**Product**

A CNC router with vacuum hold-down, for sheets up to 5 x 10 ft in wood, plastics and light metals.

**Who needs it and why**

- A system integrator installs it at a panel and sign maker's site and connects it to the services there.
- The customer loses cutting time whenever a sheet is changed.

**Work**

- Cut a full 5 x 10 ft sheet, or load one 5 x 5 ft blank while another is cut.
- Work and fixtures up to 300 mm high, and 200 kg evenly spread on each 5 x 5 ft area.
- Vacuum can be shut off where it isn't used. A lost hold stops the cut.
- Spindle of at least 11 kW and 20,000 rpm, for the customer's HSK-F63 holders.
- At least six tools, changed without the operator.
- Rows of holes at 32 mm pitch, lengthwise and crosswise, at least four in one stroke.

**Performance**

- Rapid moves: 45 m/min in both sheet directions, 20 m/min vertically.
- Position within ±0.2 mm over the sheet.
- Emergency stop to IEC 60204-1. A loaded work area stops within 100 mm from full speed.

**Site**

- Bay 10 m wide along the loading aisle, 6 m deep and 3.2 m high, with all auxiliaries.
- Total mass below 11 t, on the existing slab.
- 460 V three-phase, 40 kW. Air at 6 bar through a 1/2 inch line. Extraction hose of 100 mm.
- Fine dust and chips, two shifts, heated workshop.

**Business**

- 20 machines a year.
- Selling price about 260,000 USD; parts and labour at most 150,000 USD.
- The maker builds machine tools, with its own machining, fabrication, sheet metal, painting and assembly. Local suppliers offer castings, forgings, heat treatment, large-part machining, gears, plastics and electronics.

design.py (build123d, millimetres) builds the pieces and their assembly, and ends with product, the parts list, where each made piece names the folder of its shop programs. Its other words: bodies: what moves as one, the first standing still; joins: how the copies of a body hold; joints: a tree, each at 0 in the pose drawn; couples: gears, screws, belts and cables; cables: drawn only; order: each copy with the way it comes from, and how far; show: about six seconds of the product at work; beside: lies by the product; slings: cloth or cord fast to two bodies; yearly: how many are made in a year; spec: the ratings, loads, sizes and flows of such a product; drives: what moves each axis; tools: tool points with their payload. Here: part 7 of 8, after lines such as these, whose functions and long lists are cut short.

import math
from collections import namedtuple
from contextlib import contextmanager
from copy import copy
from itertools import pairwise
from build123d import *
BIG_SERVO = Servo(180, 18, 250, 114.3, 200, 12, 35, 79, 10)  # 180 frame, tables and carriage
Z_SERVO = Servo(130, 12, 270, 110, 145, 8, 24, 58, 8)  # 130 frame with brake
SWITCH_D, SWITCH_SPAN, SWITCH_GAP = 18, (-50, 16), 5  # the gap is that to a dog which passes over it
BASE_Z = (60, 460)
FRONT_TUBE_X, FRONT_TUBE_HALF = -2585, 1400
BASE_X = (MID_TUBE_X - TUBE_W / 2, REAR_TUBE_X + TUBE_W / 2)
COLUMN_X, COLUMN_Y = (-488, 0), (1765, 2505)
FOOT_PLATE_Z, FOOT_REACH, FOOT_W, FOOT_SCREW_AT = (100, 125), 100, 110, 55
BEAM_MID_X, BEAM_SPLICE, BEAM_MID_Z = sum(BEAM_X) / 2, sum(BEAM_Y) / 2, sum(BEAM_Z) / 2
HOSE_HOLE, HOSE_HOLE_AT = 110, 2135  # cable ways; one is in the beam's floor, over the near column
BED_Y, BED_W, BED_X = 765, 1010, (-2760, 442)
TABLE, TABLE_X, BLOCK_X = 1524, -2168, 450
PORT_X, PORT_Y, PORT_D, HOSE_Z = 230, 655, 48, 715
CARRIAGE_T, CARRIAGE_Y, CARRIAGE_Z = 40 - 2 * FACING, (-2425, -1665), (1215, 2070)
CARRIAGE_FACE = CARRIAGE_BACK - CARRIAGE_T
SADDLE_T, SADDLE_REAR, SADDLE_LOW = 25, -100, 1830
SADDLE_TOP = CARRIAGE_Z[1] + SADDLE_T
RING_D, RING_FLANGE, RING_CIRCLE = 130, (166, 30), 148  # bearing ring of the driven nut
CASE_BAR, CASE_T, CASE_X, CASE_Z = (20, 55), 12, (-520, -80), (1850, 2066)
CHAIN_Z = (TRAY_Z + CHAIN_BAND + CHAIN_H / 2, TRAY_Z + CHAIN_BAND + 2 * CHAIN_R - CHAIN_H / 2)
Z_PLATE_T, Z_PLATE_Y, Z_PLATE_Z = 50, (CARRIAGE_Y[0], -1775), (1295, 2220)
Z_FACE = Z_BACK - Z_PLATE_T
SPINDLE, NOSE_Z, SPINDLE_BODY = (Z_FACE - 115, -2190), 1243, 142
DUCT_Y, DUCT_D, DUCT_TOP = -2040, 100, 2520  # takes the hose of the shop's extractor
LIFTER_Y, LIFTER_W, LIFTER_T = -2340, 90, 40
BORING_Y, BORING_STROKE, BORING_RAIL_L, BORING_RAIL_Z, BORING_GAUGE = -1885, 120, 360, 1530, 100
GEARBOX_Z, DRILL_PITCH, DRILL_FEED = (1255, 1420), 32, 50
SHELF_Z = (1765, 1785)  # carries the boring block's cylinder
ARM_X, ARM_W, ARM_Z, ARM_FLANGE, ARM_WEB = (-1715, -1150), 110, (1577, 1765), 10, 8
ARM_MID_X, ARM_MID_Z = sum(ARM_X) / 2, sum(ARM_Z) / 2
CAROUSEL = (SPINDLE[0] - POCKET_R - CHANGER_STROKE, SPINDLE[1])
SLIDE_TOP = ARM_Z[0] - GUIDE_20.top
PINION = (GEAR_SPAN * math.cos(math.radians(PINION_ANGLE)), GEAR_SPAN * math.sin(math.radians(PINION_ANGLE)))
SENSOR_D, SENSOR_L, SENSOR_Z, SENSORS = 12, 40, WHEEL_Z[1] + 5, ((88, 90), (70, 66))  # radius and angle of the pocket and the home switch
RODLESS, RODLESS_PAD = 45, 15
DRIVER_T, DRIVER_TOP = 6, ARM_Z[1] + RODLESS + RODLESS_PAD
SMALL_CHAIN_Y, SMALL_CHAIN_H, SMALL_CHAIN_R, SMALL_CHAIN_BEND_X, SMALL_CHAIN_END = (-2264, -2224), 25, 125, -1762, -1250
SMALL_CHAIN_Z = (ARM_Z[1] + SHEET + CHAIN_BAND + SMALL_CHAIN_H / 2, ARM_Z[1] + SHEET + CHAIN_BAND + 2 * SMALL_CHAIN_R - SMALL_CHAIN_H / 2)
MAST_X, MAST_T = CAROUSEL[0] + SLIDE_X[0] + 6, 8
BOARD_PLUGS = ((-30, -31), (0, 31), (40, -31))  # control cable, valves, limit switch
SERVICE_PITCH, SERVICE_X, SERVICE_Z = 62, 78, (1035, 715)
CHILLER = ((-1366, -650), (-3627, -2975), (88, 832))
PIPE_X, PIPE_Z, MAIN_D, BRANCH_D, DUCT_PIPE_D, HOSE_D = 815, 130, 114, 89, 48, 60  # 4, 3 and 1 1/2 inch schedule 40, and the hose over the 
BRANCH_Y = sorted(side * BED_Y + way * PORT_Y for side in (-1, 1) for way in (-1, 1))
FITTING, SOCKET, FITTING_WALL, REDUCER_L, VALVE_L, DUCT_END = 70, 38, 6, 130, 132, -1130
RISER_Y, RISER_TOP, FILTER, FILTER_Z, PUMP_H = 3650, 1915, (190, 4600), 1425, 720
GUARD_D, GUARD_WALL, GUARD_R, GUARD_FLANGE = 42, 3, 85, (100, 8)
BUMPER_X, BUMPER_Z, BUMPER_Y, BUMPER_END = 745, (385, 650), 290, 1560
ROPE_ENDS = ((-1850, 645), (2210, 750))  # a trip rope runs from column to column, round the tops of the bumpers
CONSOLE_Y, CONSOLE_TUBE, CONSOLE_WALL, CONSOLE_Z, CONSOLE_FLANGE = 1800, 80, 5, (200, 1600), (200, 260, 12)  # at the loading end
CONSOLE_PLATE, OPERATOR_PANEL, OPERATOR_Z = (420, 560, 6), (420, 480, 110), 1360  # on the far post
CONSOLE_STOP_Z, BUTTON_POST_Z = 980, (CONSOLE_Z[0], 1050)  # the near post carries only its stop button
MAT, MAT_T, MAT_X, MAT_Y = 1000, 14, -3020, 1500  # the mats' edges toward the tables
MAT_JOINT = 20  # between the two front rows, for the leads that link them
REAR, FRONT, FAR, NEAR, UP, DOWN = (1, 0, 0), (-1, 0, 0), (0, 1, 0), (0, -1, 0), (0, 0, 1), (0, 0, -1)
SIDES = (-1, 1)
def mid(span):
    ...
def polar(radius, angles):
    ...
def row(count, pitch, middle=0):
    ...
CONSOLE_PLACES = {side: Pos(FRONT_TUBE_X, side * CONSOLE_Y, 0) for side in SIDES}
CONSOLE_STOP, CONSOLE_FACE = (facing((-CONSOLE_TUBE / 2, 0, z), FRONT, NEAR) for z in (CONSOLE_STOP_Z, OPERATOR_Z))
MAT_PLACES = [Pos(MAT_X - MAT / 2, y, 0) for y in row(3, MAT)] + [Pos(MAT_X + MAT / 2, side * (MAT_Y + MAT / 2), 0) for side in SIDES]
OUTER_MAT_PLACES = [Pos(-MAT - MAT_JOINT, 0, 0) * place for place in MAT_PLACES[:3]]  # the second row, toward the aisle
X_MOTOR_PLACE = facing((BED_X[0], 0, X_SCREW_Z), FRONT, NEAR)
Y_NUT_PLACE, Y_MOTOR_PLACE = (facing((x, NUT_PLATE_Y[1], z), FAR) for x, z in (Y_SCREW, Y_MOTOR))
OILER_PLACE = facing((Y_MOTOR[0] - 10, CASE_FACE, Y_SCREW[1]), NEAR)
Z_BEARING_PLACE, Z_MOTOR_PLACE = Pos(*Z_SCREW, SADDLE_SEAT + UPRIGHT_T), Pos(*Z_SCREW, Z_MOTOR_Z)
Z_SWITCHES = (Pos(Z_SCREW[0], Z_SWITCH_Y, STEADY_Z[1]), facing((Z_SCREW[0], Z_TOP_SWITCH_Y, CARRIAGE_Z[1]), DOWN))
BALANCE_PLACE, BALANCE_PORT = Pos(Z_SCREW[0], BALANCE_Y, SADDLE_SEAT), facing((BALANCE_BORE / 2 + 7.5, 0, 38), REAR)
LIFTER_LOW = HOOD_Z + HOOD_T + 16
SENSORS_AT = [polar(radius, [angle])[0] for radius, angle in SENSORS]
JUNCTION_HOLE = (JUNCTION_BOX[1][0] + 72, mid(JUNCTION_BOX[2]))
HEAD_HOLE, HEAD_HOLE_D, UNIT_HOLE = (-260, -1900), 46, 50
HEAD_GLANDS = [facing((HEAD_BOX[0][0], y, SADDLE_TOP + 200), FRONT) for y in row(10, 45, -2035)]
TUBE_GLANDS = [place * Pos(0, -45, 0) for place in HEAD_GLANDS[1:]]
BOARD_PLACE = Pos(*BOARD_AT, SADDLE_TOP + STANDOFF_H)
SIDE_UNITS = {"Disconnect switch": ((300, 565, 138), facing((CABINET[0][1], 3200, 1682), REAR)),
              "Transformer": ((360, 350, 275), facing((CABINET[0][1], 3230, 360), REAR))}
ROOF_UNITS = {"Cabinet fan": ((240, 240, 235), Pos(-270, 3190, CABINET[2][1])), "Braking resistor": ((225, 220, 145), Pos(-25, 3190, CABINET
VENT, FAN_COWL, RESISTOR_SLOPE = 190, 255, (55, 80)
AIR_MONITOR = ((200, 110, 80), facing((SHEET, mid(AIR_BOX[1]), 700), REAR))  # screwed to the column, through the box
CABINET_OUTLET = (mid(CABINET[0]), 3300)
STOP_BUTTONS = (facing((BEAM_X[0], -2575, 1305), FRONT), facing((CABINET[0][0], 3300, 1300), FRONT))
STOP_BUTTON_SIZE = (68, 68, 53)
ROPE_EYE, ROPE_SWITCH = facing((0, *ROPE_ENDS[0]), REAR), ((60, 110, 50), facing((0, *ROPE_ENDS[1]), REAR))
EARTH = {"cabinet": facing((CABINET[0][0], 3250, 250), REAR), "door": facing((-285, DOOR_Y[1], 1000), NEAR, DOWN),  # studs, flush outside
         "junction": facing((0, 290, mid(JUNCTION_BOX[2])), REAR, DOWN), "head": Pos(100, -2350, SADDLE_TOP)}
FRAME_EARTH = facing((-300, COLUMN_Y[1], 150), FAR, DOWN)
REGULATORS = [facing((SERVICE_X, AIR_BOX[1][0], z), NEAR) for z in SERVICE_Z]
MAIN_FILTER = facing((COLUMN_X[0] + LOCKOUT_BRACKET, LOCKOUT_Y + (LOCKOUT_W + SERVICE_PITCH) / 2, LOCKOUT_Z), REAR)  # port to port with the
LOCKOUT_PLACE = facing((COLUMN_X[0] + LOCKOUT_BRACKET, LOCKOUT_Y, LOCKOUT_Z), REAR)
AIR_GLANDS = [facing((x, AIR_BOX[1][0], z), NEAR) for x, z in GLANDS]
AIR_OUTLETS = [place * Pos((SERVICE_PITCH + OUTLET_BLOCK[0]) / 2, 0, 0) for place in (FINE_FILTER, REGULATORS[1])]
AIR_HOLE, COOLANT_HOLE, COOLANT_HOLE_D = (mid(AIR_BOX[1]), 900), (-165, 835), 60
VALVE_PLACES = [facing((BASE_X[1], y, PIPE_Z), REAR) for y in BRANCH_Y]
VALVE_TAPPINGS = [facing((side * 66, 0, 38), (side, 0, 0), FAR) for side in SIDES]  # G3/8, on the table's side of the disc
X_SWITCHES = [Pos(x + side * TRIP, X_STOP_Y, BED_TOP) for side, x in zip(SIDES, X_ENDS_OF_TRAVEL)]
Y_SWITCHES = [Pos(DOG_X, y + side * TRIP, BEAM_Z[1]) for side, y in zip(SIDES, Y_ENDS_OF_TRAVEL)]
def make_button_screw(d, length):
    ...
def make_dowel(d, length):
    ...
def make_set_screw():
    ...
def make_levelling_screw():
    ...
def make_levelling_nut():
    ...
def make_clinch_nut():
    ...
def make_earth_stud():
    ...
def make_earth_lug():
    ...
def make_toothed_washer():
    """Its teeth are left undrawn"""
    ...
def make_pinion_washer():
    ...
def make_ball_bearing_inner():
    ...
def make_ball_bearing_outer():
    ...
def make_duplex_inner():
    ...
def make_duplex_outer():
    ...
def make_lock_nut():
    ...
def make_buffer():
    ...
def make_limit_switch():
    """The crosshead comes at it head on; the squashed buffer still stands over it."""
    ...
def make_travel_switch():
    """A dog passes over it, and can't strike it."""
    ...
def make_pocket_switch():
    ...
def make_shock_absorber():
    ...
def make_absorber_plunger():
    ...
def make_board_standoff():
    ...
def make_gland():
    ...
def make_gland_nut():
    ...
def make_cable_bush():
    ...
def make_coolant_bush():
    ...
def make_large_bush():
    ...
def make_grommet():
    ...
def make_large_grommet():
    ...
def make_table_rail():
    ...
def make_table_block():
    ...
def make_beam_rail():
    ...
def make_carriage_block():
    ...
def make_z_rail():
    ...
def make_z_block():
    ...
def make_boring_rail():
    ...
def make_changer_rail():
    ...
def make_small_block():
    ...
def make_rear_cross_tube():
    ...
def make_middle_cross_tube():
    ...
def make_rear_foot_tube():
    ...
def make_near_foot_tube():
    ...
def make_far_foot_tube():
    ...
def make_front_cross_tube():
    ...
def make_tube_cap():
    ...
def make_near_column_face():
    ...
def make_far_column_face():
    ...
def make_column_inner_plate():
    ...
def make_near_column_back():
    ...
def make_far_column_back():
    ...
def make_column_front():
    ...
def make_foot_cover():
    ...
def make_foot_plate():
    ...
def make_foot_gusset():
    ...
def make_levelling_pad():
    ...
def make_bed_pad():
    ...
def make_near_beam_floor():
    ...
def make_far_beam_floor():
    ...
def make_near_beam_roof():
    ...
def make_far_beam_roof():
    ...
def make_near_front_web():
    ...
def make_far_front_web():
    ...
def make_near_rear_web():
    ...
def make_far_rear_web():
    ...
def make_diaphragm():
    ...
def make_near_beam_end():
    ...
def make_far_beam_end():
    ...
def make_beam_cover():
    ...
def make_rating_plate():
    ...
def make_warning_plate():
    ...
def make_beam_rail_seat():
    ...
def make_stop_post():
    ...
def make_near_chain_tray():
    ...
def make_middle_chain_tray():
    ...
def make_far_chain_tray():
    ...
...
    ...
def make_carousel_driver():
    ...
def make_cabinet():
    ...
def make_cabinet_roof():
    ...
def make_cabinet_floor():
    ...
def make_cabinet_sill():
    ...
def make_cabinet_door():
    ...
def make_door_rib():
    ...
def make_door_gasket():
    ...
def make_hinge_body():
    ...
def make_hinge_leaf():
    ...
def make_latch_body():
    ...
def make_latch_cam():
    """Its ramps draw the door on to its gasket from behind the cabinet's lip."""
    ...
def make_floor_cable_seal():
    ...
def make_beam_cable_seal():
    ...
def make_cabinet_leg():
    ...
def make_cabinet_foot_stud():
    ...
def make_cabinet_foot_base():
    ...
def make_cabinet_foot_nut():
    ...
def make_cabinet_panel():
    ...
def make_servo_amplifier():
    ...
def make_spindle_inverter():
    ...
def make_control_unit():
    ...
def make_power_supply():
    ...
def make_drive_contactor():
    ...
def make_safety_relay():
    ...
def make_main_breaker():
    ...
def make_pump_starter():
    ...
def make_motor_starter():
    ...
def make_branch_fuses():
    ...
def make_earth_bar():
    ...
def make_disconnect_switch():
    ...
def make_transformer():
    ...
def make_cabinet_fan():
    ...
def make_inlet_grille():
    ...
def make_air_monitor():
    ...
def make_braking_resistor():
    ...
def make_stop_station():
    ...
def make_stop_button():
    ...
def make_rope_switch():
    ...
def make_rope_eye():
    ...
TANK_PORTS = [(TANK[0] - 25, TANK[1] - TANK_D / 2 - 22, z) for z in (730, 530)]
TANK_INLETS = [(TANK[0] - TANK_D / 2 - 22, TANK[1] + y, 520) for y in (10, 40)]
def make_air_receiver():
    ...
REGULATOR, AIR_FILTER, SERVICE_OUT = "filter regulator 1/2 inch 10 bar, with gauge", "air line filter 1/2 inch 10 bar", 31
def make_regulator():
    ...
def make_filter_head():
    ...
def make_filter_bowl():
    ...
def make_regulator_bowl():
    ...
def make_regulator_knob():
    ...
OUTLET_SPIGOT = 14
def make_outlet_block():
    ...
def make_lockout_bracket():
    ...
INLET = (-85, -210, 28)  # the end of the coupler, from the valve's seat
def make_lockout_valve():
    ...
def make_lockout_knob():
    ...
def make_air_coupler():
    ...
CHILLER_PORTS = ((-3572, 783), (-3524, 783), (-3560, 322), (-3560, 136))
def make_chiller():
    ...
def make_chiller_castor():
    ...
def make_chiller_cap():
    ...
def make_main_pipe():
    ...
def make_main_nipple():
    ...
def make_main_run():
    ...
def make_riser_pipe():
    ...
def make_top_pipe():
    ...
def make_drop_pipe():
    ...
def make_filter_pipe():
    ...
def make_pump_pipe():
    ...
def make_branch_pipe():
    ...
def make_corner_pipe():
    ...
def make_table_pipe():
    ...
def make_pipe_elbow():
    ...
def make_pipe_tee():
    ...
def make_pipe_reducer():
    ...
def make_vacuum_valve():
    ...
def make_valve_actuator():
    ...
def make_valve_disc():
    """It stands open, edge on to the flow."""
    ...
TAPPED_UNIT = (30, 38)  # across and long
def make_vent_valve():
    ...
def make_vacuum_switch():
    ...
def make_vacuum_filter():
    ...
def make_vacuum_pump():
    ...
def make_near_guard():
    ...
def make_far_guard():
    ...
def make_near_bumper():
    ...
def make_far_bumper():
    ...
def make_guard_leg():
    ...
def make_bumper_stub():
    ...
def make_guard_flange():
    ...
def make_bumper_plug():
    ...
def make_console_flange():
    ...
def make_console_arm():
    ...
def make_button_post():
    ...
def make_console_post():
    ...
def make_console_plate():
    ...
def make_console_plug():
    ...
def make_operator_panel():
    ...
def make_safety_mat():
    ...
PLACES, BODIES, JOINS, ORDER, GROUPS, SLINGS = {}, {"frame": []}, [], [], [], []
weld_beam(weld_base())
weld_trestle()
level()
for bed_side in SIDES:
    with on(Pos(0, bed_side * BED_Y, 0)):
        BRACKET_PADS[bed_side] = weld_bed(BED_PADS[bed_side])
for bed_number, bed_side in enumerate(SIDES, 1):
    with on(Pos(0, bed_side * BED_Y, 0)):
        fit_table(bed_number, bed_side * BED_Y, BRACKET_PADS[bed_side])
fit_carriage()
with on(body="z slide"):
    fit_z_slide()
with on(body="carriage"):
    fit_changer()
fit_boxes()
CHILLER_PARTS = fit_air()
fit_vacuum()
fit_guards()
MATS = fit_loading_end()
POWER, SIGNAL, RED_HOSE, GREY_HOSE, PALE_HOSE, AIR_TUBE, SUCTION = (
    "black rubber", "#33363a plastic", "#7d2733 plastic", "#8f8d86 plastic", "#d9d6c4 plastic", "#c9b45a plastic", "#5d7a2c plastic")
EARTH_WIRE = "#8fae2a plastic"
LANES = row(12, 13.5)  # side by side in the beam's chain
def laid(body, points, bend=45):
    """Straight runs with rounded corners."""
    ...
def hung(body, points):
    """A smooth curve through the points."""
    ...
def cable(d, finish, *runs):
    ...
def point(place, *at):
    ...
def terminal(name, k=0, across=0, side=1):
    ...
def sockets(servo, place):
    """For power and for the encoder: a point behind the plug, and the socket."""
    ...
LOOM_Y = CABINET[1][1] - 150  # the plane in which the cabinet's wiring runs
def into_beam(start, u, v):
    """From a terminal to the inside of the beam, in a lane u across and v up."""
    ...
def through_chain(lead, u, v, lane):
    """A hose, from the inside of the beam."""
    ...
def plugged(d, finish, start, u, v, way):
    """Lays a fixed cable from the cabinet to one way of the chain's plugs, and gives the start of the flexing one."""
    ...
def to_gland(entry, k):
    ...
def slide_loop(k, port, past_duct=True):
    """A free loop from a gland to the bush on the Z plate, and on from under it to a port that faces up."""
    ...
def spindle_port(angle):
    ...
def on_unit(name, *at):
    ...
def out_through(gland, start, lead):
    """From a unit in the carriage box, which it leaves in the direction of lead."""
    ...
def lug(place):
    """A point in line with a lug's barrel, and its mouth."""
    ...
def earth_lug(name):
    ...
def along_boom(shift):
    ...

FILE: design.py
def wire_head():
    for k, (plug, d, finish) in enumerate(zip(sockets(BIG_SERVO, Y_MOTOR_PLACE), (14, 8), (POWER, SIGNAL))):
        run, entry = plugged(d, finish, terminal("Servo amplifier", 2, 30 * k - 15), -33, 22 * k, k)
        x, y = HEAD_HOLE[0] + 18 * k - 9, HEAD_HOLE[1]
        cable(d, finish, run, laid("carriage", [*entry, (entry[0][0], y, CHAIN_Z[1]), (x, y, CHAIN_Z[1]), (x, y, CARRIAGE_Z[1] - 22),
                                                (plug[0].X, y, CARRIAGE_Z[1] - 22), *plug]))
    for k, (plug, d, finish) in enumerate(zip(sockets(Z_SERVO, Z_MOTOR_PLACE), (14, 8), (POWER, SIGNAL))):
        run, entry = plugged(d, finish, terminal("Servo amplifier", 3, 30 * k - 15), -11, 22 * k, 2 + k)
        cable(d, finish, run, laid("carriage", [*to_gland(entry, 2 + k), plug[0] + Vector(20, 0, 0), plug[1]]))
    run, entry = plugged(14, POWER, terminal("Spindle inverter"), 11, 0, 4)
    cable(14, POWER, run, laid("carriage", to_gland(entry, 6)), slide_loop(0, spindle_port(0)))
    run, entry = plugged(10, POWER, terminal("Motor starter", 1, 0, -1), 11, 22, 5)
    cable(10, POWER, run, laid("carriage", to_gland(entry, 7)), slide_loop(5, (*BORING_MOTOR, SPINDLE_Z[3]), False),
          [["boring slide", [*BORING_MOTOR, GEARBOX_Z[1] + 200], list(DOWN)]])
    strip = [on_unit("Terminal strip", 0, y, 45) for y in row(4, 45)]  # from the chain, and to the carousel's driver, the sensors and the board
    run, entry = plugged(12, SIGNAL, terminal("Control unit"), 33, 0, 6)
    cable(12, SIGNAL, run, laid("carriage", [*entry, (entry[0][0], strip[1].Y, CHAIN_Z[1]), (strip[1].X, strip[1].Y, CHAIN_Z[1]), strip[1]]))
    plugs = [point(BOARD_PLACE, *plug, 12) for plug in BOARD_PLUGS]
    for d, start, end in ((8, strip[3], plugs[0]), (7, strip[0], on_unit("Carousel driver", 25, 0, 40)),
                          (9, plugs[1], on_unit("Valve terminal", 35, VALVE_ROW[-1], 70))):
        rise = max(start.Z, end.Z) + 28
        cable(d, SIGNAL, laid("carriage", [start, (start.X, start.Y, rise), (end.X, end.Y, rise), end], 25))
    cable(10, SIGNAL, laid("carriage", out_through(HEAD_GLANDS[8], strip[2], (0, 0, 110))), slide_loop(1, spindle_port(60)))
    under_bush = Vector(Z_FACE - 28, DUCT_Y + 80, Z_PLATE_Z[1] - 84)
    for y, z in ((LIFTER_Y + 32, LIFTER_LOW + LIFTER_L), (BORING_Y - 18, SHELF_Z[1] + BORING_STROKE + 85)):  # branches of that loom, to the reed switches
        cable(5, SIGNAL, laid("z slide", [under_bush, (under_bush.X, y, under_bush.Z - 10), (under_bush.X, y, z)], 25))
    x, y = mid(MANIFOLD[0]) + 40, mid(MANIFOLD[1])
    cable(8, SIGNAL, laid("z slide", [under_bush, (x, y, under_bush.Z - 10), (x, y, SPINDLE_Z[3])], 25), [["boring slide", [x, y, MANIFOLD[2][1]], list(DOWN)]])
    gland, y, radius = HEAD_GLANDS[9], mid(SMALL_CHAIN_Y), (SMALL_CHAIN_Z[1] - SMALL_CHAIN_Z[0]) / 2
    run = [*out_through(gland, on_unit("Carousel driver", -25, 0, 40), (0, 0, 110)), *along_boom(0)]
    cable(10, SIGNAL, laid("carriage", [*run, (ARM_X[1] + 12, y, SMALL_CHAIN_Z[0]), (SMALL_CHAIN_BEND_X, y, SMALL_CHAIN_Z[0])]),
          [["changer", [round(SMALL_CHAIN_BEND_X + radius * a, 1), y, round(mid(SMALL_CHAIN_Z) + radius * b, 1)], [round(b, 3), 0, round(-a, 3)]]
           for a, b in polar(1, range(225, 89, -45))],
          hung("changer", [(MAST_X + 5, y, SMALL_CHAIN_Z[1]), (MAST_X + 70, y + 10, SMALL_CHAIN_Z[1] - 10), (MAST_X + 190, y + 80, DRIVER_TOP + 60),
                           (CAROUSEL[0] + PINION[0] + 20, CAROUSEL[1] + PINION[1], ARM_Z[1] + 28),
                           (CAROUSEL[0] + PINION[0], CAROUSEL[1] + PINION[1], SLIDE_TOP + 150)]))
    for k, (u, v) in enumerate(SENSORS_AT):  # these join the motor's cable
        tail, rise = Vector(CAROUSEL[0] + u, CAROUSEL[1] + v, SENSOR_Z + SENSOR_L), SENSOR_Z + SENSOR_L + 16
        end = Vector(CAROUSEL[0] + PINION[0] + 28, CAROUSEL[1] + PINION[1], rise + 8 * k)
        cable(4, SIGNAL, laid("changer", [tail, (tail.X, tail.Y, rise), end], 12))
    cable(5, SIGNAL, laid("carriage", [(ARM_X[1] + 12, SPINDLE[1] + 70, ARM_Z[1]), (ARM_X[1] - 40, SPINDLE[1] + 50, ARM_Z[1] + 30),
                                       (ARM_X[1] - 60, SPINDLE[1] + RODLESS / 2, ARM_Z[1] + 30)], 15))
    switch, top_switch = (tuple(point(place, 0, 0, SWITCH_SPAN[0])) for place in Z_SWITCHES)
    gland, end = point(HEAD_GLANDS[0], 0, 4, 0), on_unit("Terminal strip", 0, -90, 45)
    cable(6, SIGNAL, laid("carriage", [top_switch, (*top_switch[:2], top_switch[2] + 45), (gland.X - 160, top_switch[1], top_switch[2] + 45),
                                       (gland.X - 70, gland.Y, gland.Z), (gland.X + 70, gland.Y, gland.Z), (end.X, end.Y, gland.Z), end], 20))
    gland = point(HEAD_GLANDS[0], 0, -4, 0)
    cable(6, SIGNAL, laid("carriage", [switch, (*switch[:2], switch[2] - 30), (CARRIAGE_FACE - 25, CARRIAGE_Y[0] - 8, switch[2] - 30),
                                       (CARRIAGE_FACE + 20, CARRIAGE_Y[0] - 8, switch[2]),
                                       (CARRIAGE_FACE + 20, CARRIAGE_Y[0] - 8, SADDLE_TOP + 30), (gland.X - 70, gland.Y, gland.Z),
                                       (gland.X + 70, gland.Y, gland.Z), plugs[2] + Vector(0, 0, 48), plugs[2]], 20))
    run, entry = plugged(6, EARTH_WIRE, terminal("Earth bar", 0, -15), -11, 38, 7)
    cable(6, EARTH_WIRE, run, laid("carriage", [*entry, (entry[0][0], EARTH["head"].position.Y, CHAIN_Z[1]), *earth_lug("head")], 25))


def up_the_column(u, v):
    x, y = mid(COLUMN_X) + u, -HOSE_HOLE_AT + v
    return [(x, y, AIR_HOLE[1] + 100), (x, y, BEAM_MID_Z - 22 + v), (x, y + 200, BEAM_MID_Z - 22 + v)]


def into_column(u, v):
    return [(COOLANT_HOLE[0] + u, -COLUMN_Y[1] + depth, COOLANT_HOLE[1] + v) for depth in (-5, 200)]


def pipe_head():
    x = CHILLER[0][1] + 30
    for k, (y, z) in enumerate(CHILLER_PORTS[:2]):  # the chiller's supply, and the lead of its flow switch
        s = 18 * k
        loose = hung("frame", [(x, y, z), (x + 60, y + 10, z - 25), (x + 75, y + 45, 580), (x + 50, y + 90, 240), (x + 60, y + 170, 40), (-410 - s, -3360, 8),
                               (-355 - s, -3205, 8), (-390 - s, -2990, 45),
                               (-310 - s, -2915, 220), (-200 - s, -2875, 375), (-100 - s, -2810, 575), (-80 - s, -2680, 740), (-90 - s, -2585, 815 - s),
                               (COOLANT_HOLE[0] + 20 - s, -COLUMN_Y[1] - 35, COOLANT_HOLE[1] + 8)])
        lead, lane_x, lane_z = into_beam(terminal("Control unit", 0, -54) if k else terminal("Motor starter", 0, 0, -1), 22 * k - 33, -22)
        foot = up_the_column(42 * k - 42, -40 * k)[0]
        cable(14, POWER, loose, laid("frame", [*into_column(9 - s, 10), foot, (*foot[:2], lane_z), (lane_x, foot[1] + 200, lane_z), *lead[::-1]]))
    for k, ((y, z), sag) in enumerate(zip(CHILLER_PORTS[2:], ((-515, -3300, 235), (-500, -3260, 85)))):  # coolant to the spindle, and back
        s = 14 * k
        loose = hung("frame", [(x, y, z), (x + 45, y + 40, z), sag, (-395 + s, -3020, 140), (-295 + s, -2930, 220), (-185 + s, -2890, 375),
                               (-70 + s, -2822, 575), (-55 + s, -2680, 730),
                               (-85 + s, -2590, 790), (COOLANT_HOLE[0] + 8 + s, -COLUMN_Y[1] - 35, COOLANT_HOLE[1] - 12)])
        run, entry = through_chain([*into_column(s - 7, -10), *up_the_column(22 - 44 * k, -20)], 22 * k - 33, -22, LANES[7 + k])
        cable(11, PALE_HOSE, loose, run, laid("carriage", to_gland(entry, 4 + k)), slide_loop(2 + k, spindle_port(120 + 60 * k)))
    cable(11, PALE_HOSE, hung("frame", [(x, *CHILLER_PORTS[2]), (x + 10, -3640, 320), (-675, -3700, 300), (-780, -3800, 130), (-710, -3865, 8),
                                        (-580, -3820, 8), (x + 30, -3660, 60), (x, *CHILLER_PORTS[3])]))  # the by-pass of the chiller's pump, behind its relief valve
    for k, outlet in enumerate(AIR_OUTLETS):  # through the pressure switches: 5.5 bar to the valves, and to the balance cylinder's own regulator
        start, z = point(outlet, 0, 0, -OUTLET_SPIGOT), AIR_HOLE[1] + 20 - 40 * k
        enters, leaves = (point(AIR_MONITOR[1], across + 25 * k, AIR_MONITOR[0][1] / 2, 55) for across in (-80, -25))
        inside = point(outlet, 0, 0, -80)
        cable(10, AIR_TUBE, laid("frame", [start, inside, *[(inside.X, inside.Y, 820)] * k, (enters.X, enters.Y, 820), enters]))
        lead = [leaves, (leaves.X, leaves.Y, z), (-150, leaves.Y, z), *up_the_column(22 - 44 * k, 20)]
        run, entry = through_chain(lead, 22 * k + 11, -22, LANES[9 + k])
        port, inlet = tuple(point(BALANCE_PLACE * BALANCE_PORT, 0, 0, BALANCE_INLET)), on_unit("Valve terminal", 30, -90, 18)
        end = [*to_gland(entry, 1), (port[0] + 70, *port[1:]), port] if k else [*entry, (entry[0][0], -2300, CHAIN_Z[1]), (inlet.X, -2300, CHAIN_Z[1]),
                                                                                (inlet.X, -2300, inlet.Z), inlet]
        cable(10, AIR_TUBE, run, laid("carriage", end))


def pipe_valves():
    """The oiler, the drawbar and the air blast take one port of their valves, and each cylinder both; the drills' valves are fed from the gallery."""
    ports = [on_unit("Valve terminal", -55, VALVE_ROW[valve], z) for valve, z in ((1, 50), (2, 50), (3, 42), (3, 58), (4, 42), (4, 58), (5, 42), (5, 58))]
    ports.insert(0, on_unit("Valve terminal", -45, VALVE_ROW[0] + 14, 18))
    leads = [out_through(gland, port, (-25, 0, 0)) for gland, port in zip(TUBE_GLANDS, ports)]
    hood, boring = LIFTER_LOW + LIFTER_L, SHELF_Z[1] + BORING_STROKE + 85
    manifold = (mid(MANIFOLD[0]), mid(MANIFOLD[1]))
    loops = [slide_loop(11, (*manifold, SPINDLE_Z[3]), False) + [["boring slide", [*manifold, MANIFOLD[2][1]], list(DOWN)]],
             slide_loop(4, spindle_port(240)), slide_loop(6, spindle_port(300)),
             *[slide_loop(7 + k, (LIFTER_RODS[1][0], LIFTER_Y + 16 * side, hood)) for k, side in enumerate(SIDES)],
             *[slide_loop(9 + k, (BORING_ROD[0] - 12 * side, BORING_Y + 12, boring), False) for k, side in enumerate(SIDES)]]
    for lead, loop in zip(leads, loops):
        cable(6, AIR_TUBE, laid("carriage", lead, 20), loop)
    for lead, side in zip(leads[len(loops):], SIDES):
        end = Vector(ARM_MID_X + 280, SPINDLE[1] + 10 * side, ARM_Z[1] + RODLESS / 2)
        cable(6, AIR_TUBE, laid("carriage", [*lead, *along_boom(10 * side), end + Vector(45, 0, 0), end], 20))
    oiler, (x, y), under = point(OILER_PLACE, 22, 70, 38), (HEAD_HOLE[0], HEAD_HOLE[1] - 14), CARRIAGE_Z[1] - 10
    port = on_unit("Valve terminal", -55, VALVE_ROW[0], 50)
    cable(6, AIR_TUBE, laid("carriage", [port, port + Vector(-45, 0, 0), (port.X - 45, y, port.Z), (x, y, port.Z), (x, y, under), (CASE_X[1] + 20, y, under),
                                         (CASE_X[1] + 20, oiler.Y, oiler.Z), oiler], 20))
    oil, ring, low = point(OILER_PLACE, 38, 30, 38), point(Y_NUT_PLACE, 0, RING_FLANGE[0] / 2, RING_FLANGE[1] / 2), SADDLE_LOW + 5
    cable(4, PALE_HOSE, laid("carriage", [oil, (CASE_X[1] + 12, oil.Y, oil.Z), (CASE_X[1] + 12, oil.Y, low), (CASE_X[1] + 12, ring.Y, low),
                                          (ring.X, ring.Y, low), ring], 20))

def lay_air():
    inlet = point(LOCKOUT_PLACE, *INLET)
    cable(20, RED_HOSE, hung("frame", [inlet, inlet - Vector(0, 0, 90), (-440, -2855, 400), (-335, -2880, 165), (-125, -2960, 20), (85, -2990, 10),
                                       (180, -2905, 10), (160, -2775, 10), (30, -2750, 10), (-10, -2870, 10),
                                       (130, -2965, 30), (290, -2935, 30), (360, -2795, 10), (310, -2675, 10), (190, -2690, 10), (170, -2840, 30),
                                       (325, -2980, 50), (525, -2945, 10), (825, -2875, 10),
                                       (1110, -2640, 10), (1260, -2405, 10), (1485, -1840, 10), (1695, -1205, 10)]))
    for regulator, port, sag in zip(REGULATORS, TANK_PORTS,
                                    (((30, -2560, 885), (-20, -2680, 800), (-100, -2830, 765)), ((10, -2520, 790), (-20, -2680, 785), (-90, -2820, 700)))):
        start = point(regulator, -SERVICE_PITCH / 2, 0, SERVICE_OUT)
        cable(10, AIR_TUBE, hung("frame", [start, start + Vector(-25, -15, -5), *sag, Vector(port) + Vector(50, -25, 20), port]))
    outlet = point(MAIN_FILTER, SERVICE_PITCH / 2, 0, SERVICE_OUT)
    for s, finish, (x, y, z) in zip((0, 18), (POWER, GREY_HOSE), TANK_INLETS):
        cable(16, finish, hung("frame", [outlet, outlet + Vector(15, 20, 50 + s), (-410, -2720, 960 + s), (-300, -2815, 950 + s), (-170 + s, -2835, 915),
                                         (-105 + s, -2830, 755), (-85 + s, -2820, 555), (-30 + s, -2780, 310), (-65 + s, -2740, 105),
                                         (-160, -2740 + s, 15), (-325, -2680 + s, 40), (-440, -2660 + s, 210), (x - 50, y, z - 90), (x - 35, y, z - 10), (x, y, z)]))
    for k, (gland, d, finish) in enumerate(zip(AIR_GLANDS, (7, 12, 14, 7), (POWER, POWER, GREY_HOSE, POWER))):  # sensing, pilot and dump lines of the lockout valve
        s = 14 * (k - 2)
        cable(d, finish, hung("frame", [*[point(AIR_MONITOR[1], 25 * k - 60, -20 * (k == 3), AIR_MONITOR[0][2] + z) for z in (0, 60)], point(gland, 0, 0, -60),
                                        point(gland, 0, 0, 35), (250 + s / 2, -2470, 540), (235 + s, -2535, 400), (225 + s, -2550, 250), (180 + s, -2560, 80),
                                        (30, -2560 + s, 8), (-250, -2645 + s, 8), (-370, -2805 + s, 8),
                                        (-470 + s, -2935, 20), (-560 + s, -2850, 200), (-490 + s, -2790, 420), (-465 + s / 2, -2740, 680),
                                        point(LOCKOUT_PLACE, 30 + s / 2, -36, 20)]))


def to_floor(start, lane):
    """From a terminal through the cabinet's floor, in one of 15 outer and 8 inner lanes."""
    (u, v), = polar(34, [lane * 24]) if lane < 15 else polar(17, [lane * 45])
    return [start, (start.X, LOOM_Y + 60 + v, start.Z), *[(CABINET_OUTLET[0] + u, CABINET_OUTLET[1] + v, z) for z in (220, 9)]]


def along_floor(start, lane, y):
    """And on under the base, as far as y."""
    lead, x = to_floor(start, lane), -1330 - 16 * lane
    return [*lead, (x, lead[-1][1] - 560, 9), (x, y, 9)]


def wire_frame():
    for k, bed in enumerate((-BED_Y, BED_Y)):
        for n, (plug, d, finish) in enumerate(zip(sockets(BIG_SERVO, Pos(0, bed, 0) * X_MOTOR_PLACE), (14, 8), (POWER, SIGNAL))):
            cable(d, finish, laid("frame", [*along_floor(terminal("Servo amplifier", k, 30 * n - 15, -1), 2 * k + n, plug[0].Y), (plug[0].X, plug[0].Y, 9), *plug]))
        for n, switch in enumerate(X_SWITCHES):
            tail = point(Pos(0, bed, 0) * switch, 0, 0, SWITCH_SPAN[0])
            cable(5, SIGNAL, laid("frame", [*along_floor(terminal("Control unit", 0, 24 * k + 12 * n - 18, -1), 4 + 2 * k + n, tail.Y), (tail.X, tail.Y, 9), tail], 20))
        for side in SIDES:
            y, elbow = bed + side * PORT_Y, TABLE_X + PORT_X - 110
            # The cuffs of a suction hose are cemented on the pipe and on the elbow.
            cable(HOSE_D, SUCTION, [["frame", [DUCT_END, y, PIPE_Z], list(FRONT)], ["frame", [TABLE_X + 150, y, PIPE_Z], list(FRONT)]],
                  [[f"table {k + 1}", [elbow - 350, y, mid((PIPE_Z, HOSE_Z)) + 40], list(UP)], [f"table {k + 1}", [elbow, y, HOSE_Z], list(REAR)]])
    for k, place in enumerate(VALVE_PLACES):
        plug, y = point(place, 0, 195, 120), BRANCH_Y[k] + math.copysign(80, BRANCH_Y[k])
        cable(6, SIGNAL, laid("frame", [*along_floor(terminal("Control unit", 0, 12 * k - 18), 8 + k, y), (plug.X + 40, y, 9), (plug.X + 40, y, plug.Z),
                                        plug + Vector(40, 0, 0), plug], 20))
        for side, tapping in zip(SIDES, VALVE_TAPPINGS):  # branches of that cable, to the vent valve and the vacuum switch
            end = [point(place * tapping, TAPPED_UNIT[0] / 2 + rise, 0, 24) for rise in (60, 0)]
            cable(5, SIGNAL, laid("frame", [*[point(place, side * 55, rise, 45) for rise in (150, 120)], *end], 20))
    for k, (switch, v) in enumerate(zip(Y_SWITCHES, (38, -38))):
        lead, x, z = into_beam(terminal("Control unit", 0, 30 + 12 * k), 11, v)
        tail = point(switch, 0, 0, SWITCH_SPAN[0])
        cable(5, SIGNAL, laid("frame", [*lead, (x, tail.Y, z), tail - Vector(0, 0, 60), tail], 20))
    lead, x, z = into_beam(terminal("Control unit", 0, -30), 33, 22)
    shaft, plug = (mid(COLUMN_X), -HOSE_HOLE_AT), point(AIR_MONITOR[1], 40, AIR_MONITOR[0][1] / 2, 45)
    cable(7, SIGNAL, laid("frame", [*lead, (x, shaft[1] + 150, z), (*shaft, z), (*shaft, AIR_HOLE[1]), (plug.X, *AIR_HOLE), (plug.X, plug.Y, AIR_HOLE[1]), plug]))
    lead, x, z = into_beam(terminal("Safety relay"), -11, -38)
    cable(7, SIGNAL, laid("frame", [*lead, (x, STOP_BUTTONS[0].position.Y, z), point(STOP_BUTTONS[0], 0, 0, -80), STOP_BUTTONS[0].position], 25))
    cable(7, SIGNAL, laid("frame", [terminal("Safety relay", 0, 10), terminal("Safety relay", 0, 10) + Vector(0, 150, 0), point(STOP_BUTTONS[1], 0, 0, -60),
                                    STOP_BUTTONS[1].position], 25))
    (size, switch), y = ROPE_SWITCH, ROPE_ENDS[1][0]
    clear, socket_at = BASE_X[1] + FOOT_REACH + 30, point(switch, 0, -size[1] / 2, 25)
    cable(7, SIGNAL, laid("frame", [*to_floor(terminal("Safety relay", 0, -10, -1), 14), (clear, COLUMN_Y[1], 9), (clear, y + 80, 9), (BASE_X[1] + 8, y, 9),
                                    (BASE_X[1] + 8, y, BASE_Z[1] + 8),
                                    (socket_at.X, y, BASE_Z[1] + 8), socket_at], 25))
    posts = [(BUMPER_X + u, side * (BUMPER_END + v), BUMPER_Z[1] - 5) for side in SIDES for u, v in polar(GUARD_D / 2 + 6, (60, 0)[::-side])]
    cable(3, RED_HOSE, laid("frame", [point(ROPE_EYE, 0, 0, 28), *posts, point(switch, 0, 0, size[2] + 30)], 10))
    motor = (FILTER[0] - 400, FILTER[1] - 140, 255)
    cable(14, POWER, laid("frame", [*to_floor(terminal("Pump starter", 0, 0, -1), 12), (motor[0], motor[1] - 140, 9), (motor[0], motor[1] - 140, motor[2]), motor]))
    cable(8, EARTH_WIRE, laid("frame", [*to_floor(terminal("Earth bar", 0, 15, -1), 13), (FRAME_EARTH.position.X, COLUMN_Y[1] + 60, 9), *lug(FRAME_EARTH)], 25))


def up_the_console(start, lane, side, shift):
    """Along the floor, and clipped to the top of a console's arm and the inner face of its post."""
    x, y, z = FRONT_TUBE_X + shift, side * (CONSOLE_Y - CONSOLE_TUBE / 2 - 6), mid(BASE_Z) + CONSOLE_TUBE / 2 + 6
    foot = FRONT_TUBE_X + CONSOLE_TUBE / 2 + 20 + shift, side * (MAT_Y - 30 + shift)
    return [*along_floor(start, lane, foot[1]), (*foot, 9), (*foot, z), (x, side * (MAT_Y + 100), z), (x, y, z), (x, y, CONSOLE_STOP_Z - 80)]


def wire_loading_end():
    for k, side in enumerate(SIDES):
        entry = [point(CONSOLE_PLACES[side] * CONSOLE_STOP, side * (STOP_BUTTON_SIZE[0] / 2 + reach), 0, 25) for reach in (40, 0)]
        cable(7, SIGNAL, laid("frame", [*up_the_console(terminal("Safety relay", 0, 12 * k + 10, -1), 15 + k, side, 0), *entry], 25))
    entry = [point(CONSOLE_PLACES[1] * CONSOLE_FACE, 100, -OPERATOR_PANEL[1] / 2 - reach, 60) for reach in (90, 0)]
    cable(9, SIGNAL, laid("frame", [*up_the_console(terminal("Control unit", 0, 54), 17, 1, 12), *entry], 30))
    for k, place in enumerate(MAT_PLACES):
        edge = point(place, MAT / 2, -math.copysign(300, place.position.Y), 6)
        cable(6, SIGNAL, laid("frame", [*along_floor(terminal("Safety relay", 0, 6 * k - 26, -1), 18 + k, edge.Y), edge + Vector(60, 0, 0), edge], 25))
    for place in OUTER_MAT_PLACES:  # each is wired in series with the mat behind it
        cable(6, SIGNAL, laid("frame", [point(place, MAT / 2 + reach, 0, 6) for reach in (MAT_JOINT, 0)]))


def wire_cabinet():
    (size, switch), (_, transformer) = SIDE_UNITS.values()
    cable(26, GREY_HOSE, laid("frame", [point(switch, 60, 900, 70), point(switch, 60, size[1] / 2, 70)]))

    def link(d, start, end, finish=POWER):
        cable(d, finish, laid("frame", [start, (start.X, LOOM_Y + 80, start.Z), (end.X, LOOM_Y + 80, end.Z), end]))

    def to_unit(d, start, place, across=0, finish=POWER):
        inside = point(place, across, 0, -60)
        cable(d, finish, laid("frame", [start, (start.X, LOOM_Y + 100, start.Z), (inside.X, LOOM_Y + 100, inside.Z), inside, point(place, across, 0, 0)]))

    to_unit(24, terminal("Main breaker"), switch, -7)
    to_unit(9, terminal("Earth bar"), switch, 14, EARTH_WIRE)
    to_unit(16, terminal("Branch fuses", 0, 0, -1), transformer, -10)
    to_unit(18, terminal("Servo amplifier", 0, 0, -1), transformer, 10)
    to_unit(10, terminal("Spindle inverter", 0, 60), ROOF_UNITS["Braking resistor"][1], -8)
    to_unit(10, terminal("Servo amplifier", 3, -28), ROOF_UNITS["Braking resistor"][1], 8)
    to_unit(7, terminal("Power supply", 0, 20), ROOF_UNITS["Cabinet fan"][1], VENT / 2 - 6)
    for k in range(4):
        link(6, terminal("Control unit", 0, -45), terminal("Servo amplifier", k), SIGNAL)
        link(5, terminal("Safety relay", 0, -10), terminal("Servo amplifier", k, 28), SIGNAL)
    for k, (source, starter) in enumerate((("Main breaker", ("Pump starter", 0)), ("Main breaker", ("Motor starter", 0)), ("Drive contactor", ("Motor starter", 1)))):
        link(14, terminal("Servo amplifier", k, 28, -1), terminal("Servo amplifier", k + 1, 0, -1))
        link(12, terminal(source, 0, 30 * k - 30, -1), terminal(*starter))
        link(5, terminal("Control unit", 0, 30 + 8 * k, -1), terminal(*starter, 10), SIGNAL)
    for d, a, b in ((20, ("Main breaker", 0, 30, -1), ("Drive contactor",)), (18, ("Drive contactor", 0, 0, -1), ("Branch fuses", 0, 25)),
                    (16, ("Branch fuses", 0, 50, -1), ("Spindle inverter", 0, 0, -1)), (8, ("Main breaker", 0, 15, -1), ("Branch fuses", 0, -50)),
                    (8, ("Branch fuses", 0, -50, -1), ("Power supply", 0, 0, -1)), (8, ("Power supply",), ("Control unit", 0, 45, -1)),
                    (6, ("Power supply", 0, -20), ("Safety relay",)), (6, ("Safety relay", 0, 0, -1), ("Drive contactor", 0, -25, -1)),
                    (6, ("Control unit", 0, -40, -1), ("Spindle inverter", 0, -60)), (6, ("Safety relay", 0, 20), ("Spindle inverter", 0, -40, -1)),
                    (6, ("Safety relay", 0, -22), ("Control unit", 0, -52, -1))):
        link(d, terminal(*a), terminal(*b))
    start, (lead, mouth) = terminal("Earth bar", 0, -15, -1), earth_lug("cabinet")
    cable(8, EARTH_WIRE, laid("frame", [start, (start.X, LOOM_Y + 100, start.Z), (lead.X, LOOM_Y + 100, lead.Z - 30), lead, mouth], 25))
    start, (lead, mouth) = terminal("Earth bar", 0, 0, -1), earth_lug("door")  # it hangs in a loop beside the hinges
    cable(8, EARTH_WIRE, laid("frame", [start, (start.X, LOOM_Y + 80, start.Z), (lead.X, LOOM_Y + 80, lead.Z - 400)], 25),
          laid("door", [lead + Vector(0, -30, -80), lead, mouth], 25))
    lead, x, z = into_beam(terminal("Earth bar", 0, 15), -22, 38)
    y, z_out, (lead_in, mouth) = JUNCTION_HOLE[0] - 22, JUNCTION_HOLE[1] + 38, earth_lug("junction")
    cable(6, EARTH_WIRE, laid("frame", [*lead, (x, y, z), (-40, y, z_out), (140, y, z_out), (140, lead_in.Y, lead_in.Z - 30), lead_in, mouth], 25))


wire_head()
pipe_head()
pipe_valves()
lay_air()
wire_frame()
wire_loading_end()
wire_cabinet()


def copies(name, piece):
    return [place * piece for place in PLACES[name]]


if __name__ == "__main__":
    assembly = Compound(children=[
        *copies("Set screw", make_set_screw()),  # Set screw
        *copies("Levelling screw", make_levelling_screw()),  # Levelling screw
        *copies("Levelling nut", make_levelling_nut()),  # Levelling nut
        *copies("Earth stud", make_earth_stud()),  # Earth stud
        *copies("Earth lug", make_earth_lug()),  # Earth lug
        *copies("Toothed washer", make_toothed_washer()),  # Toothed washer
        *copies("Pinion washer", make_pinion_washer()),  # Pinion washer
        *copies("Ball bearing inner", make_ball_bearing_inner()),  # Ball bearing inner
        *copies("Ball bearing outer", make_ball_bearing_outer()),  # Ball bearing outer
        *copies("Duplex inner", make_duplex_inner()),  # Duplex inner
        *copies("Duplex outer", make_duplex_outer()),  # Duplex outer
        *copies("Lock nut", make_lock_nut()),  # Lock nut
        *copies("Buffer", make_buffer()),  # Buffer
        *copies("Limit switch", make_limit_switch()),  # Limit switch
        *copies("Travel switch", make_travel_switch()),  # Travel switch
        *copies("Pocket switch", make_pocket_switch()),  # Pocket switch
        *copies("Shock absorber", make_shock_absorber()),  # Shock absorber
        *copies("Absorber plunger", make_absorber_plunger()),  # Absorber plunger
        *copies("Board standoff", make_board_standoff()),  # Board standoff
        *copies("Gland", make_gland()),  # Gland
        *copies("Gland nut", make_gland_nut()),  # Gland nut
        *copies("Cable bush", make_cable_bush()),  # Cable bush
        *copies("Coolant bush", make_coolant_bush()),  # Coolant bush
        *copies("Large bush", make_large_bush()),  # Large bush
        *copies("Grommet", make_grommet()),  # Grommet
        *copies("Large grommet", make_large_grommet()),  # Large grommet
        *copies("Table rail", make_table_rail()),  # Table rail
        *copies("Table block", make_table_block()),  # Table block
        *copies("Beam rail", make_beam_rail()),  # Beam rail
        *copies("Carriage block", make_carriage_block()),  # Carriage block
        *copies("Z rail", make_z_rail()),  # Z rail
        *copies("Z block", make_z_block()),  # Z block
        *copies("Boring rail", make_boring_rail()),  # Boring rail
        *copies("Changer rail", make_changer_rail()),  # Changer rail
        *copies("Small block", make_small_block()),  # Small block
        *copies("Rear cross tube", make_rear_cross_tube()),  # Rear cross tube
        *copies("Middle cross tube", make_middle_cross_tube()),  # Middle cross tube
        *copies("Rear foot tube", make_rear_foot_tube()),  # Rear foot tube
        *copies("Near foot tube", make_near_foot_tube()),  # Near foot tube
        *copies("Far foot tube", make_far_foot_tube()),  # Far foot tube
        *copies("Front cross tube", make_front_cross_tube()),  # Front cross tube
        *copies("Tube cap", make_tube_cap()),  # Tube cap
        *copies("Near column face", make_near_column_face()),  # Near column face
        *copies("Far column face", make_far_column_face()),  # Far column face
        *copies("Column inner plate", make_column_inner_plate()),  # Column inner plate
        *copies("Near column back", make_near_column_back()),  # Near column back
        *copies("Far column back", make_far_column_back()),  # Far column back
        *copies("Column front", make_column_front()),  # Column front
        *copies("Foot cover", make_foot_cover()),  # Foot cover
        *copies("Foot plate", make_foot_plate()),  # Foot plate
        *copies("Foot gusset", make_foot_gusset()),  # Foot gusset
        *copies("Levelling pad", make_levelling_pad()),  # Levelling pad
        *copies("Bed pad", make_bed_pad()),  # Bed pad
        *copies("Near beam floor", make_near_beam_floor()),  # Near beam floor
        *copies("Far beam floor", make_far_beam_floor()),  # Far beam floor
        *copies("Near beam roof", make_near_beam_roof()),  # Near beam roof
        *copies("Far beam roof", make_far_beam_roof()),  # Far beam roof
        *copies("Near front web", make_near_front_web()),  # Near front web
        *copies("Far front web", make_far_front_web()),  # Far front web
        *copies("Near rear web", make_near_rear_web()),  # Near rear web
        *copies("Far rear web", make_far_rear_web()),  # Far rear web
        *copies("Diaphragm", make_diaphragm()),  # Diaphragm
        *copies("Near beam end", make_near_beam_end()),  # Near beam end
        *copies("Far beam end", make_far_beam_end()),  # Far beam end
        *copies("Beam cover", make_beam_cover()),  # Beam cover
        *copies("Rating plate", make_rating_plate()),  # Rating plate
        *copies("Warning plate", make_warning_plate()),  # Warning plate
        *copies("Beam rail seat", make_beam_rail_seat()),  # Beam rail seat
        *copies("Stop post", make_stop_post()),  # Stop post
        *copies("Near chain tray", make_near_chain_tray()),  # Near chain tray
        *copies("Middle chain tray", make_middle_chain_tray()),  # Middle chain tray
        *copies("Far chain tray", make_far_chain_tray()),  # Far chain tray
        *copies("Tray gusset", make_tray_gusset()),  # Tray gusset
        *copies("Bed side", make_bed_side()),  # Bed side
        *copies("Bed top", make_bed_top()),  # Bed top
        *copies("Bed rib", make_bed_rib()),  # Bed rib
        *copies("Bed front end", make_bed_front_end()),  # Bed front end
        *copies("Bed rear end", make_bed_rear_end()),  # Bed rear end
        *copies("Rail tube cover", make_rail_tube_cover()),  # Rail tube cover
        *copies("Rail tube", make_rail_tube()),  # Rail tube
        *copies("Table rail seat", make_table_rail_seat()),  # Table rail seat
        *copies("Bed lug", make_bed_lug()),  # Bed lug
        *copies("Bracket pad", make_bracket_pad()),  # Bracket pad
        *copies("Bearing upright", make_bearing_upright()),  # Bearing upright
        *copies("Motor bracket base", make_motor_bracket_base()),  # Motor bracket base
        *copies("End bracket base", make_end_bracket_base()),  # End bracket base
        *copies("End bracket gusset", make_end_bracket_gusset()),  # End bracket gusset
        *copies("Motor plate", make_motor_plate()),  # Motor plate
        *copies("Motor bracket cheek", make_motor_bracket_cheek()),  # Motor bracket cheek
        *copies("Coupling cover", make_coupling_cover()),  # Coupling cover
        *copies("Bearing cap", make_bearing_cap()),  # Bearing cap
        *copies("Floating cap", make_floating_cap()),  # Floating cap
        *copies("Bellows cup", make_bellows_cup()),  # Bellows cup
        *copies("Short table bellows", make_short_table_bellows()),  # Short table bellows
        *copies("Long table bellows", make_long_table_bellows()),  # Long table bellows
        *copies("Short beam bellows", make_short_beam_bellows()),  # Short beam bellows
        *copies("Long beam bellows", make_long_beam_bellows()),  # Long beam bellows
        *copies("Bellows clamp", make_bellows_clamp()),  # Bellows clamp
        *copies("Table screw", make_table_screw()),  # Table screw
        *copies("Table nut", make_table_nut()),  # Table nut
        *copies("Nut housing", make_nut_housing()),  # Nut housing
        *copies("Table coupling", make_table_coupling()),  # Table coupling
        *copies("Z coupling", make_z_coupling()),  # Z coupling
        *copies("Power plug", make_power_plug()),  # Power plug
        *copies("Encoder plug", make_encoder_plug()),  # Encoder plug
        *copies("Table motor", make_table_motor()),  # Table motor
        *copies("Table motor rotor", make_table_motor_rotor()),  # Table motor rotor
        *copies("Carriage motor", make_carriage_motor()),  # Carriage motor
        *copies("Carriage motor rotor", make_carriage_motor_rotor()),  # Carriage motor rotor
        *copies("Z motor", make_z_motor()),  # Z motor
        *copies("Z motor rotor", make_z_motor_rotor()),  # Z motor rotor
        *copies("Table plate", make_table_plate()),  # Table plate
        *copies("Table side bar", make_table_side_bar()),  # Table side bar
        *copies("Table end bar", make_table_end_bar()),  # Table end bar
        *copies("Zone divider", make_zone_divider()),  # Zone divider
        *copies("Table rib", make_table_rib()),  # Table rib
        *copies("Table stringer", make_table_stringer()),  # Table stringer
        *copies("Table striker", make_table_striker()),  # Table striker
        *copies("Deck seal", make_deck_seal()),  # Deck seal
        *copies("Grid deck", make_grid_deck()),  # Grid deck
        *copies("Port plug", make_port_plug()),  # Port plug
        *copies("Table elbow", make_table_elbow()),  # Table elbow
        *copies("Screw post", make_screw_post()),  # Screw post
        *copies("Post foot", make_post_foot()),  # Post foot
        *copies("Post gusset", make_post_gusset()),  # Post gusset
        *copies("Screw anchor", make_screw_anchor()),  # Screw anchor
        *copies("Beam screw", make_beam_screw()),  # Beam screw
        *copies("Nut bearing ring", make_nut_bearing_ring()),  # Nut bearing ring
        *copies("Driven nut", make_driven_nut()),  # Driven nut
        *copies("Nut pulley", make_nut_pulley()),  # Nut pulley
        *copies("Motor pulley", make_motor_pulley()),  # Motor pulley
        *copies("Belt", make_belt()),  # Belt
        *copies("Nut plate", make_nut_plate()),  # Nut plate
        *copies("Belt case bar", make_belt_case_bar()),  # Belt case bar
        *copies("Belt case floor", make_belt_case_floor()),  # Belt case floor
        *copies("Belt case plate", make_belt_case_plate()),  # Belt case plate
        *copies("Oiler", make_oiler()),  # Oiler
        *copies("Carriage plate", make_carriage_plate()),  # Carriage plate
        *copies("Saddle", make_saddle()),  # Saddle
        *copies("Carriage cheek", make_carriage_cheek()),  # Carriage cheek
        *copies("Switch dog", make_switch_dog()),  # Switch dog
        *copies("Riser", make_riser()),  # Riser
        *copies("Z bearing block", make_z_bearing_block()),  # Z bearing block
        *copies("Z motor housing", make_z_motor_housing()),  # Z motor housing
        *copies("Z screw", make_z_screw()),  # Z screw
        *copies("Z nut", make_z_nut()),  # Z nut
        *copies("Crosshead", make_crosshead()),  # Crosshead
        *copies("Steady block", make_steady_block()),  # Steady block
        *copies("Balance cylinder", make_balance_cylinder()),  # Balance cylinder
        *copies("Balance rod", make_balance_rod()),  # Balance rod
        *copies("Balance regulator", make_balance_regulator()),  # Balance regulator
        *copies("Z plate", make_z_plate()),  # Z plate
        *copies("Slide bracket", make_slide_bracket()),  # Slide bracket
        *copies("Slide bracket gusset", make_slide_bracket_gusset()),  # Slide bracket gusset
        *copies("Spindle spacer", make_spindle_spacer()),  # Spindle spacer
        *copies("Spindle", make_spindle()),  # Spindle
        *copies("Spindle shaft", make_spindle_shaft()),  # Spindle shaft
        *copies("Tool holder", make_tool_holder()),  # Tool holder
        *copies("Router bit", make_router_bit()),  # Router bit
        *copies("Hood plate", make_hood_plate()),  # Hood plate
        *copies("Dust duct", make_dust_duct()),  # Dust duct
        *copies("Hood neck", make_hood_neck()),  # Hood neck
        *copies("Hood sleeve", make_hood_sleeve()),  # Hood sleeve
        *copies("Hood clamp", make_hood_clamp()),  # Hood clamp
        *copies("Hood brush", make_hood_brush()),  # Hood brush
        *copies("Hood cylinder", make_hood_cylinder()),  # Hood cylinder
        *copies("Hood cylinder rods", make_hood_cylinder_rods()),  # Hood cylinder rods
        *copies("Boring plate", make_boring_plate()),  # Boring plate
        *copies("Cylinder shelf", make_cylinder_shelf()),  # Cylinder shelf
        *copies("Boring cylinder", make_boring_cylinder()),  # Boring cylinder
        *copies("Boring cylinder rod", make_boring_cylinder_rod()),  # Boring cylinder rod
        *copies("Boring block", make_boring_block()),  # Boring block
        *copies("Right drill gear", make_right_drill_gear()),  # Right drill gear
        *copies("Left drill gear", make_left_drill_gear()),  # Left drill gear
        *copies("Right drill spindle", make_right_drill_spindle()),  # Right drill spindle
        *copies("Left drill spindle", make_left_drill_spindle()),  # Left drill spindle
        *copies("Dowel drill", make_dowel_drill()),  # Dowel drill
        *copies("Left dowel drill", make_left_dowel_drill()),  # Left dowel drill
        *copies("Arm top", make_arm_top()),  # Arm top
        *copies("Arm bottom", make_arm_bottom()),  # Arm bottom
        *copies("Arm web", make_arm_web()),  # Arm web
        *copies("Arm rib", make_arm_rib()),  # Arm rib
        *copies("Boom cross tube", make_boom_cross_tube()),  # Boom cross tube
        *copies("Boom tube", make_boom_tube()),  # Boom tube
        *copies("Boom cap", make_boom_cap()),  # Boom cap
        *copies("Boom flange", make_boom_flange()),  # Boom flange
        *copies("Changer cylinder", make_changer_cylinder()),  # Changer cylinder
        *copies("Changer piston", make_changer_piston()),  # Changer piston
        *copies("Changer slide", make_changer_slide()),  # Changer slide
        *copies("Changer driver", make_changer_driver()),  # Changer driver
        *copies("Chain mast", make_chain_mast()),  # Chain mast
        *copies("Chain anchor", make_chain_anchor()),  # Chain anchor
        *copies("Small chain tray", make_small_chain_tray()),  # Small chain tray
        *copies("Carousel axle", make_carousel_axle()),  # Carousel axle
        *copies("Bearing spacer", make_bearing_spacer()),  # Bearing spacer
        *copies("Bearing retainer", make_bearing_retainer()),  # Bearing retainer
        *copies("Carousel gear", make_carousel_gear()),  # Carousel gear
        *copies("Carousel pinion", make_carousel_pinion()),  # Carousel pinion
        *copies("Carousel motor", make_carousel_motor()),  # Carousel motor
        *copies("Carousel motor shaft", make_carousel_motor_shaft()),  # Carousel motor shaft
        *copies("Carousel disc", make_carousel_disc()),  # Carousel disc
        *copies("Tool fork", make_tool_fork()),  # Tool fork
        *copies("Carousel cover", make_carousel_cover()),  # Carousel cover
        *copies("Carousel rim", make_carousel_rim()),  # Carousel rim
        *copies("Beam chain", make_beam_chain()),  # Beam chain
        *copies("Beam chain end", make_beam_chain_end()),  # Beam chain end
        *copies("Changer chain", make_changer_chain()),  # Changer chain
        *copies("Changer chain end", make_changer_chain_end()),  # Changer chain end
        *copies("Air box", make_air_box()),  # Air box
        *copies("Air box end", make_air_box_end()),  # Air box end
        *copies("Air box cover", make_air_box_cover()),  # Air box cover
        *copies("Junction box", make_junction_box()),  # Junction box
        *copies("Junction box end", make_junction_box_end()),  # Junction box end
        *copies("Junction box cover", make_junction_box_cover()),  # Junction box cover
        *copies("Chain plugs", make_chain_plugs()),  # Chain plugs
        *copies("Head box", make_head_box()),  # Head box
        *copies("Head box front", make_head_box_front()),  # Head box front
        *copies("Head box back", make_head_box_back()),  # Head box back
        *copies("Head box cover", make_head_box_cover()),  # Head box cover
        *copies("Valve board", make_valve_board()),  # Valve board
        *copies("Valve terminal", make_valve_terminal()),  # Valve terminal
        *copies("Terminal strip", make_terminal_strip()),  # Terminal strip
        *copies("Carousel driver", make_carousel_driver()),  # Carousel driver
        *copies("Cabinet", make_cabinet()),  # Cabinet
        *copies("Cabinet roof", make_cabinet_roof()),  # Cabinet roof
        *copies("Cabinet floor", make_cabinet_floor()),  # Cabinet floor
        *copies("Cabinet sill", make_cabinet_sill()),  # Cabinet sill
        *copies("Cabinet door", make_cabinet_door()),  # Cabinet door
        *copies("Door rib", make_door_rib()),  # Door rib
        *copies("Door gasket", make_door_gasket()),  # Door gasket
        *copies("Hinge body", make_hinge_body()),  # Hinge body
        *copies("Hinge leaf", make_hinge_leaf()),  # Hinge leaf
        *copies("Latch body", make_latch_body()),  # Latch body
        *copies("Latch cam", make_latch_cam()),  # Latch cam
        *copies("Floor cable seal", make_floor_cable_seal()),  # Floor cable seal
        *copies("Beam cable seal", make_beam_cable_seal()),  # Beam cable seal
        *copies("Cabinet leg", make_cabinet_leg()),  # Cabinet leg
        *copies("Cabinet foot stud", make_cabinet_foot_stud()),  # Cabinet foot stud
        *copies("Cabinet foot base", make_cabinet_foot_base()),  # Cabinet foot base
        *copies("Cabinet foot nut", make_cabinet_foot_nut()),  # Cabinet foot nut
        *copies("Cabinet panel", make_cabinet_panel()),  # Cabinet panel
        *copies("Servo amplifier", make_servo_amplifier()),  # Servo amplifier

        *copies("Spindle inverter", make_spindle_inverter()),  # Spindle inverter
        *copies("Control unit", make_control_unit()),  # Control unit
        *copies("Power supply", make_power_supply()),  # Power supply
        *copies("Drive contactor", make_drive_contactor()),  # Drive contactor
        *copies("Safety relay", make_safety_relay()),  # Safety relay
        *copies("Main breaker", make_main_breaker()),  # Main breaker
        *copies("Pump starter", make_pump_starter()),  # Pump starter
        *copies("Motor starter", make_motor_starter()),  # Motor starter
        *copies("Branch fuses", make_branch_fuses()),  # Branch fuses
        *copies("Earth bar", make_earth_bar()),  # Earth bar
        *copies("Disconnect switch", make_disconnect_switch()),  # Disconnect switch
        *copies("Transformer", make_transformer()),  # Transformer
        *copies("Cabinet fan", make_cabinet_fan()),  # Cabinet fan
        *copies("Inlet grille", make_inlet_grille()),  # Inlet grille
        *copies("Air monitor", make_air_monitor()),  # Air monitor
        *copies("Braking resistor", make_braking_resistor()),  # Braking resistor
        *copies("Stop station", make_stop_station()),  # Stop station
        *copies("Stop button", make_stop_button()),  # Stop button
        *copies("Rope switch", make_rope_switch()),  # Rope switch
        *copies("Rope eye", make_rope_eye()),  # Rope eye
        *copies("Air receiver", make_air_receiver()),  # Air receiver
        *copies("Regulator", make_regulator()),  # Regulator
        *copies("Filter head", make_filter_head()),  # Filter head
        *copies("Filter bowl", make_filter_bowl()),  # Filter bowl
        *copies("Regulator bowl", make_regulator_bowl()),  # Regulator bowl
        *copies("Regulator knob", make_regulator_knob()),  # Regulator knob
        *copies("Outlet block", make_outlet_block()),  # Outlet block
        *copies("Lockout bracket", make_lockout_bracket()),  # Lockout bracket
        *copies("Lockout valve", make_lockout_valve()),  # Lockout valve
        *copies("Lockout knob", make_lockout_knob()),  # Lockout knob
        *copies("Air coupler", make_air_coupler()),  # Air coupler
        *copies("Chiller", make_chiller()),  # Chiller
        *copies("Chiller castor", make_chiller_castor()),  # Chiller castor
        *copies("Chiller cap", make_chiller_cap()),  # Chiller cap
        *copies("Main pipe", make_main_pipe()),  # Main pipe
        *copies("Main nipple", make_main_nipple()),  # Main nipple
        *copies("Main run", make_main_run()),  # Main run
        *copies("Riser pipe", make_riser_pipe()),  # Riser pipe
        *copies("Top pipe", make_top_pipe()),  # Top pipe
        *copies("Drop pipe", make_drop_pipe()),  # Drop pipe
        *copies("Filter pipe", make_filter_pipe()),  # Filter pipe
        *copies("Pump pipe", make_pump_pipe()),  # Pump pipe
        *copies("Branch pipe", make_branch_pipe()),  # Branch pipe
        *copies("Corner pipe", make_corner_pipe()),  # Corner pipe
        *copies("Table pipe", make_table_pipe()),  # Table pipe
        *copies("Pipe elbow", make_pipe_elbow()),  # Pipe elbow
        *copies("Pipe tee", make_pipe_tee()),  # Pipe tee
        *copies("Pipe reducer", make_pipe_reducer()),  # Pipe reducer
        *copies("Vacuum valve", make_vacuum_valve()),  # Vacuum valve
        *copies("Valve actuator", make_valve_actuator()),  # Valve actuator
        *copies("Valve disc", make_valve_disc()),  # Valve disc
        *copies("Vent valve", make_vent_valve()),  # Vent valve
        *copies("Vacuum switch", make_vacuum_switch()),  # Vacuum switch
        *copies("Vacuum filter", make_vacuum_filter()),  # Vacuum filter
        *copies("Vacuum pump", make_vacuum_pump()),  # Vacuum pump
        *copies("Near guard", make_near_guard()),  # Near guard
        *copies("Far guard", make_far_guard()),  # Far guard
        *copies("Near bumper", make_near_bumper()),  # Near bumper
        *copies("Far bumper", make_far_bumper()),  # Far bumper
        *copies("Guard leg", make_guard_leg()),  # Guard leg
        *copies("Bumper stub", make_bumper_stub()),  # Bumper stub
        *copies("Guard flange", make_guard_flange()),  # Guard flange
        *copies("Bumper plug", make_bumper_plug()),  # Bumper plug
        *copies("Console flange", make_console_flange()),  # Console flange
        *copies("Console arm", make_console_arm()),  # Console arm
        *copies("Button post", make_button_post()),  # Button post
        *copies("Console post", make_console_post()),  # Console post
        *copies("Console plate", make_console_plate()),  # Console plate
        *copies("Console plug", make_console_plug()),  # Console plug
        *copies("Operator panel", make_operator_panel()),  # Operator panel
        *copies("Safety mat", make_safety_mat()),  # Safety mat
        *copies("Clinch nut", make_clinch_nut()),  # Clinch nut
        *copies("Button screw M6x10", make_button_screw(6, 10)),  # Button screw M6x10
        *copies("Button screw M6x16", make_button_screw(6, 16)),  # Button screw M6x16
        *copies("Dowel 8x20", make_dowel(8, 20)),  # Dowel 8x20
        *copies("Dowel 12x30", make_dowel(12, 30)),  # Dowel 12x30
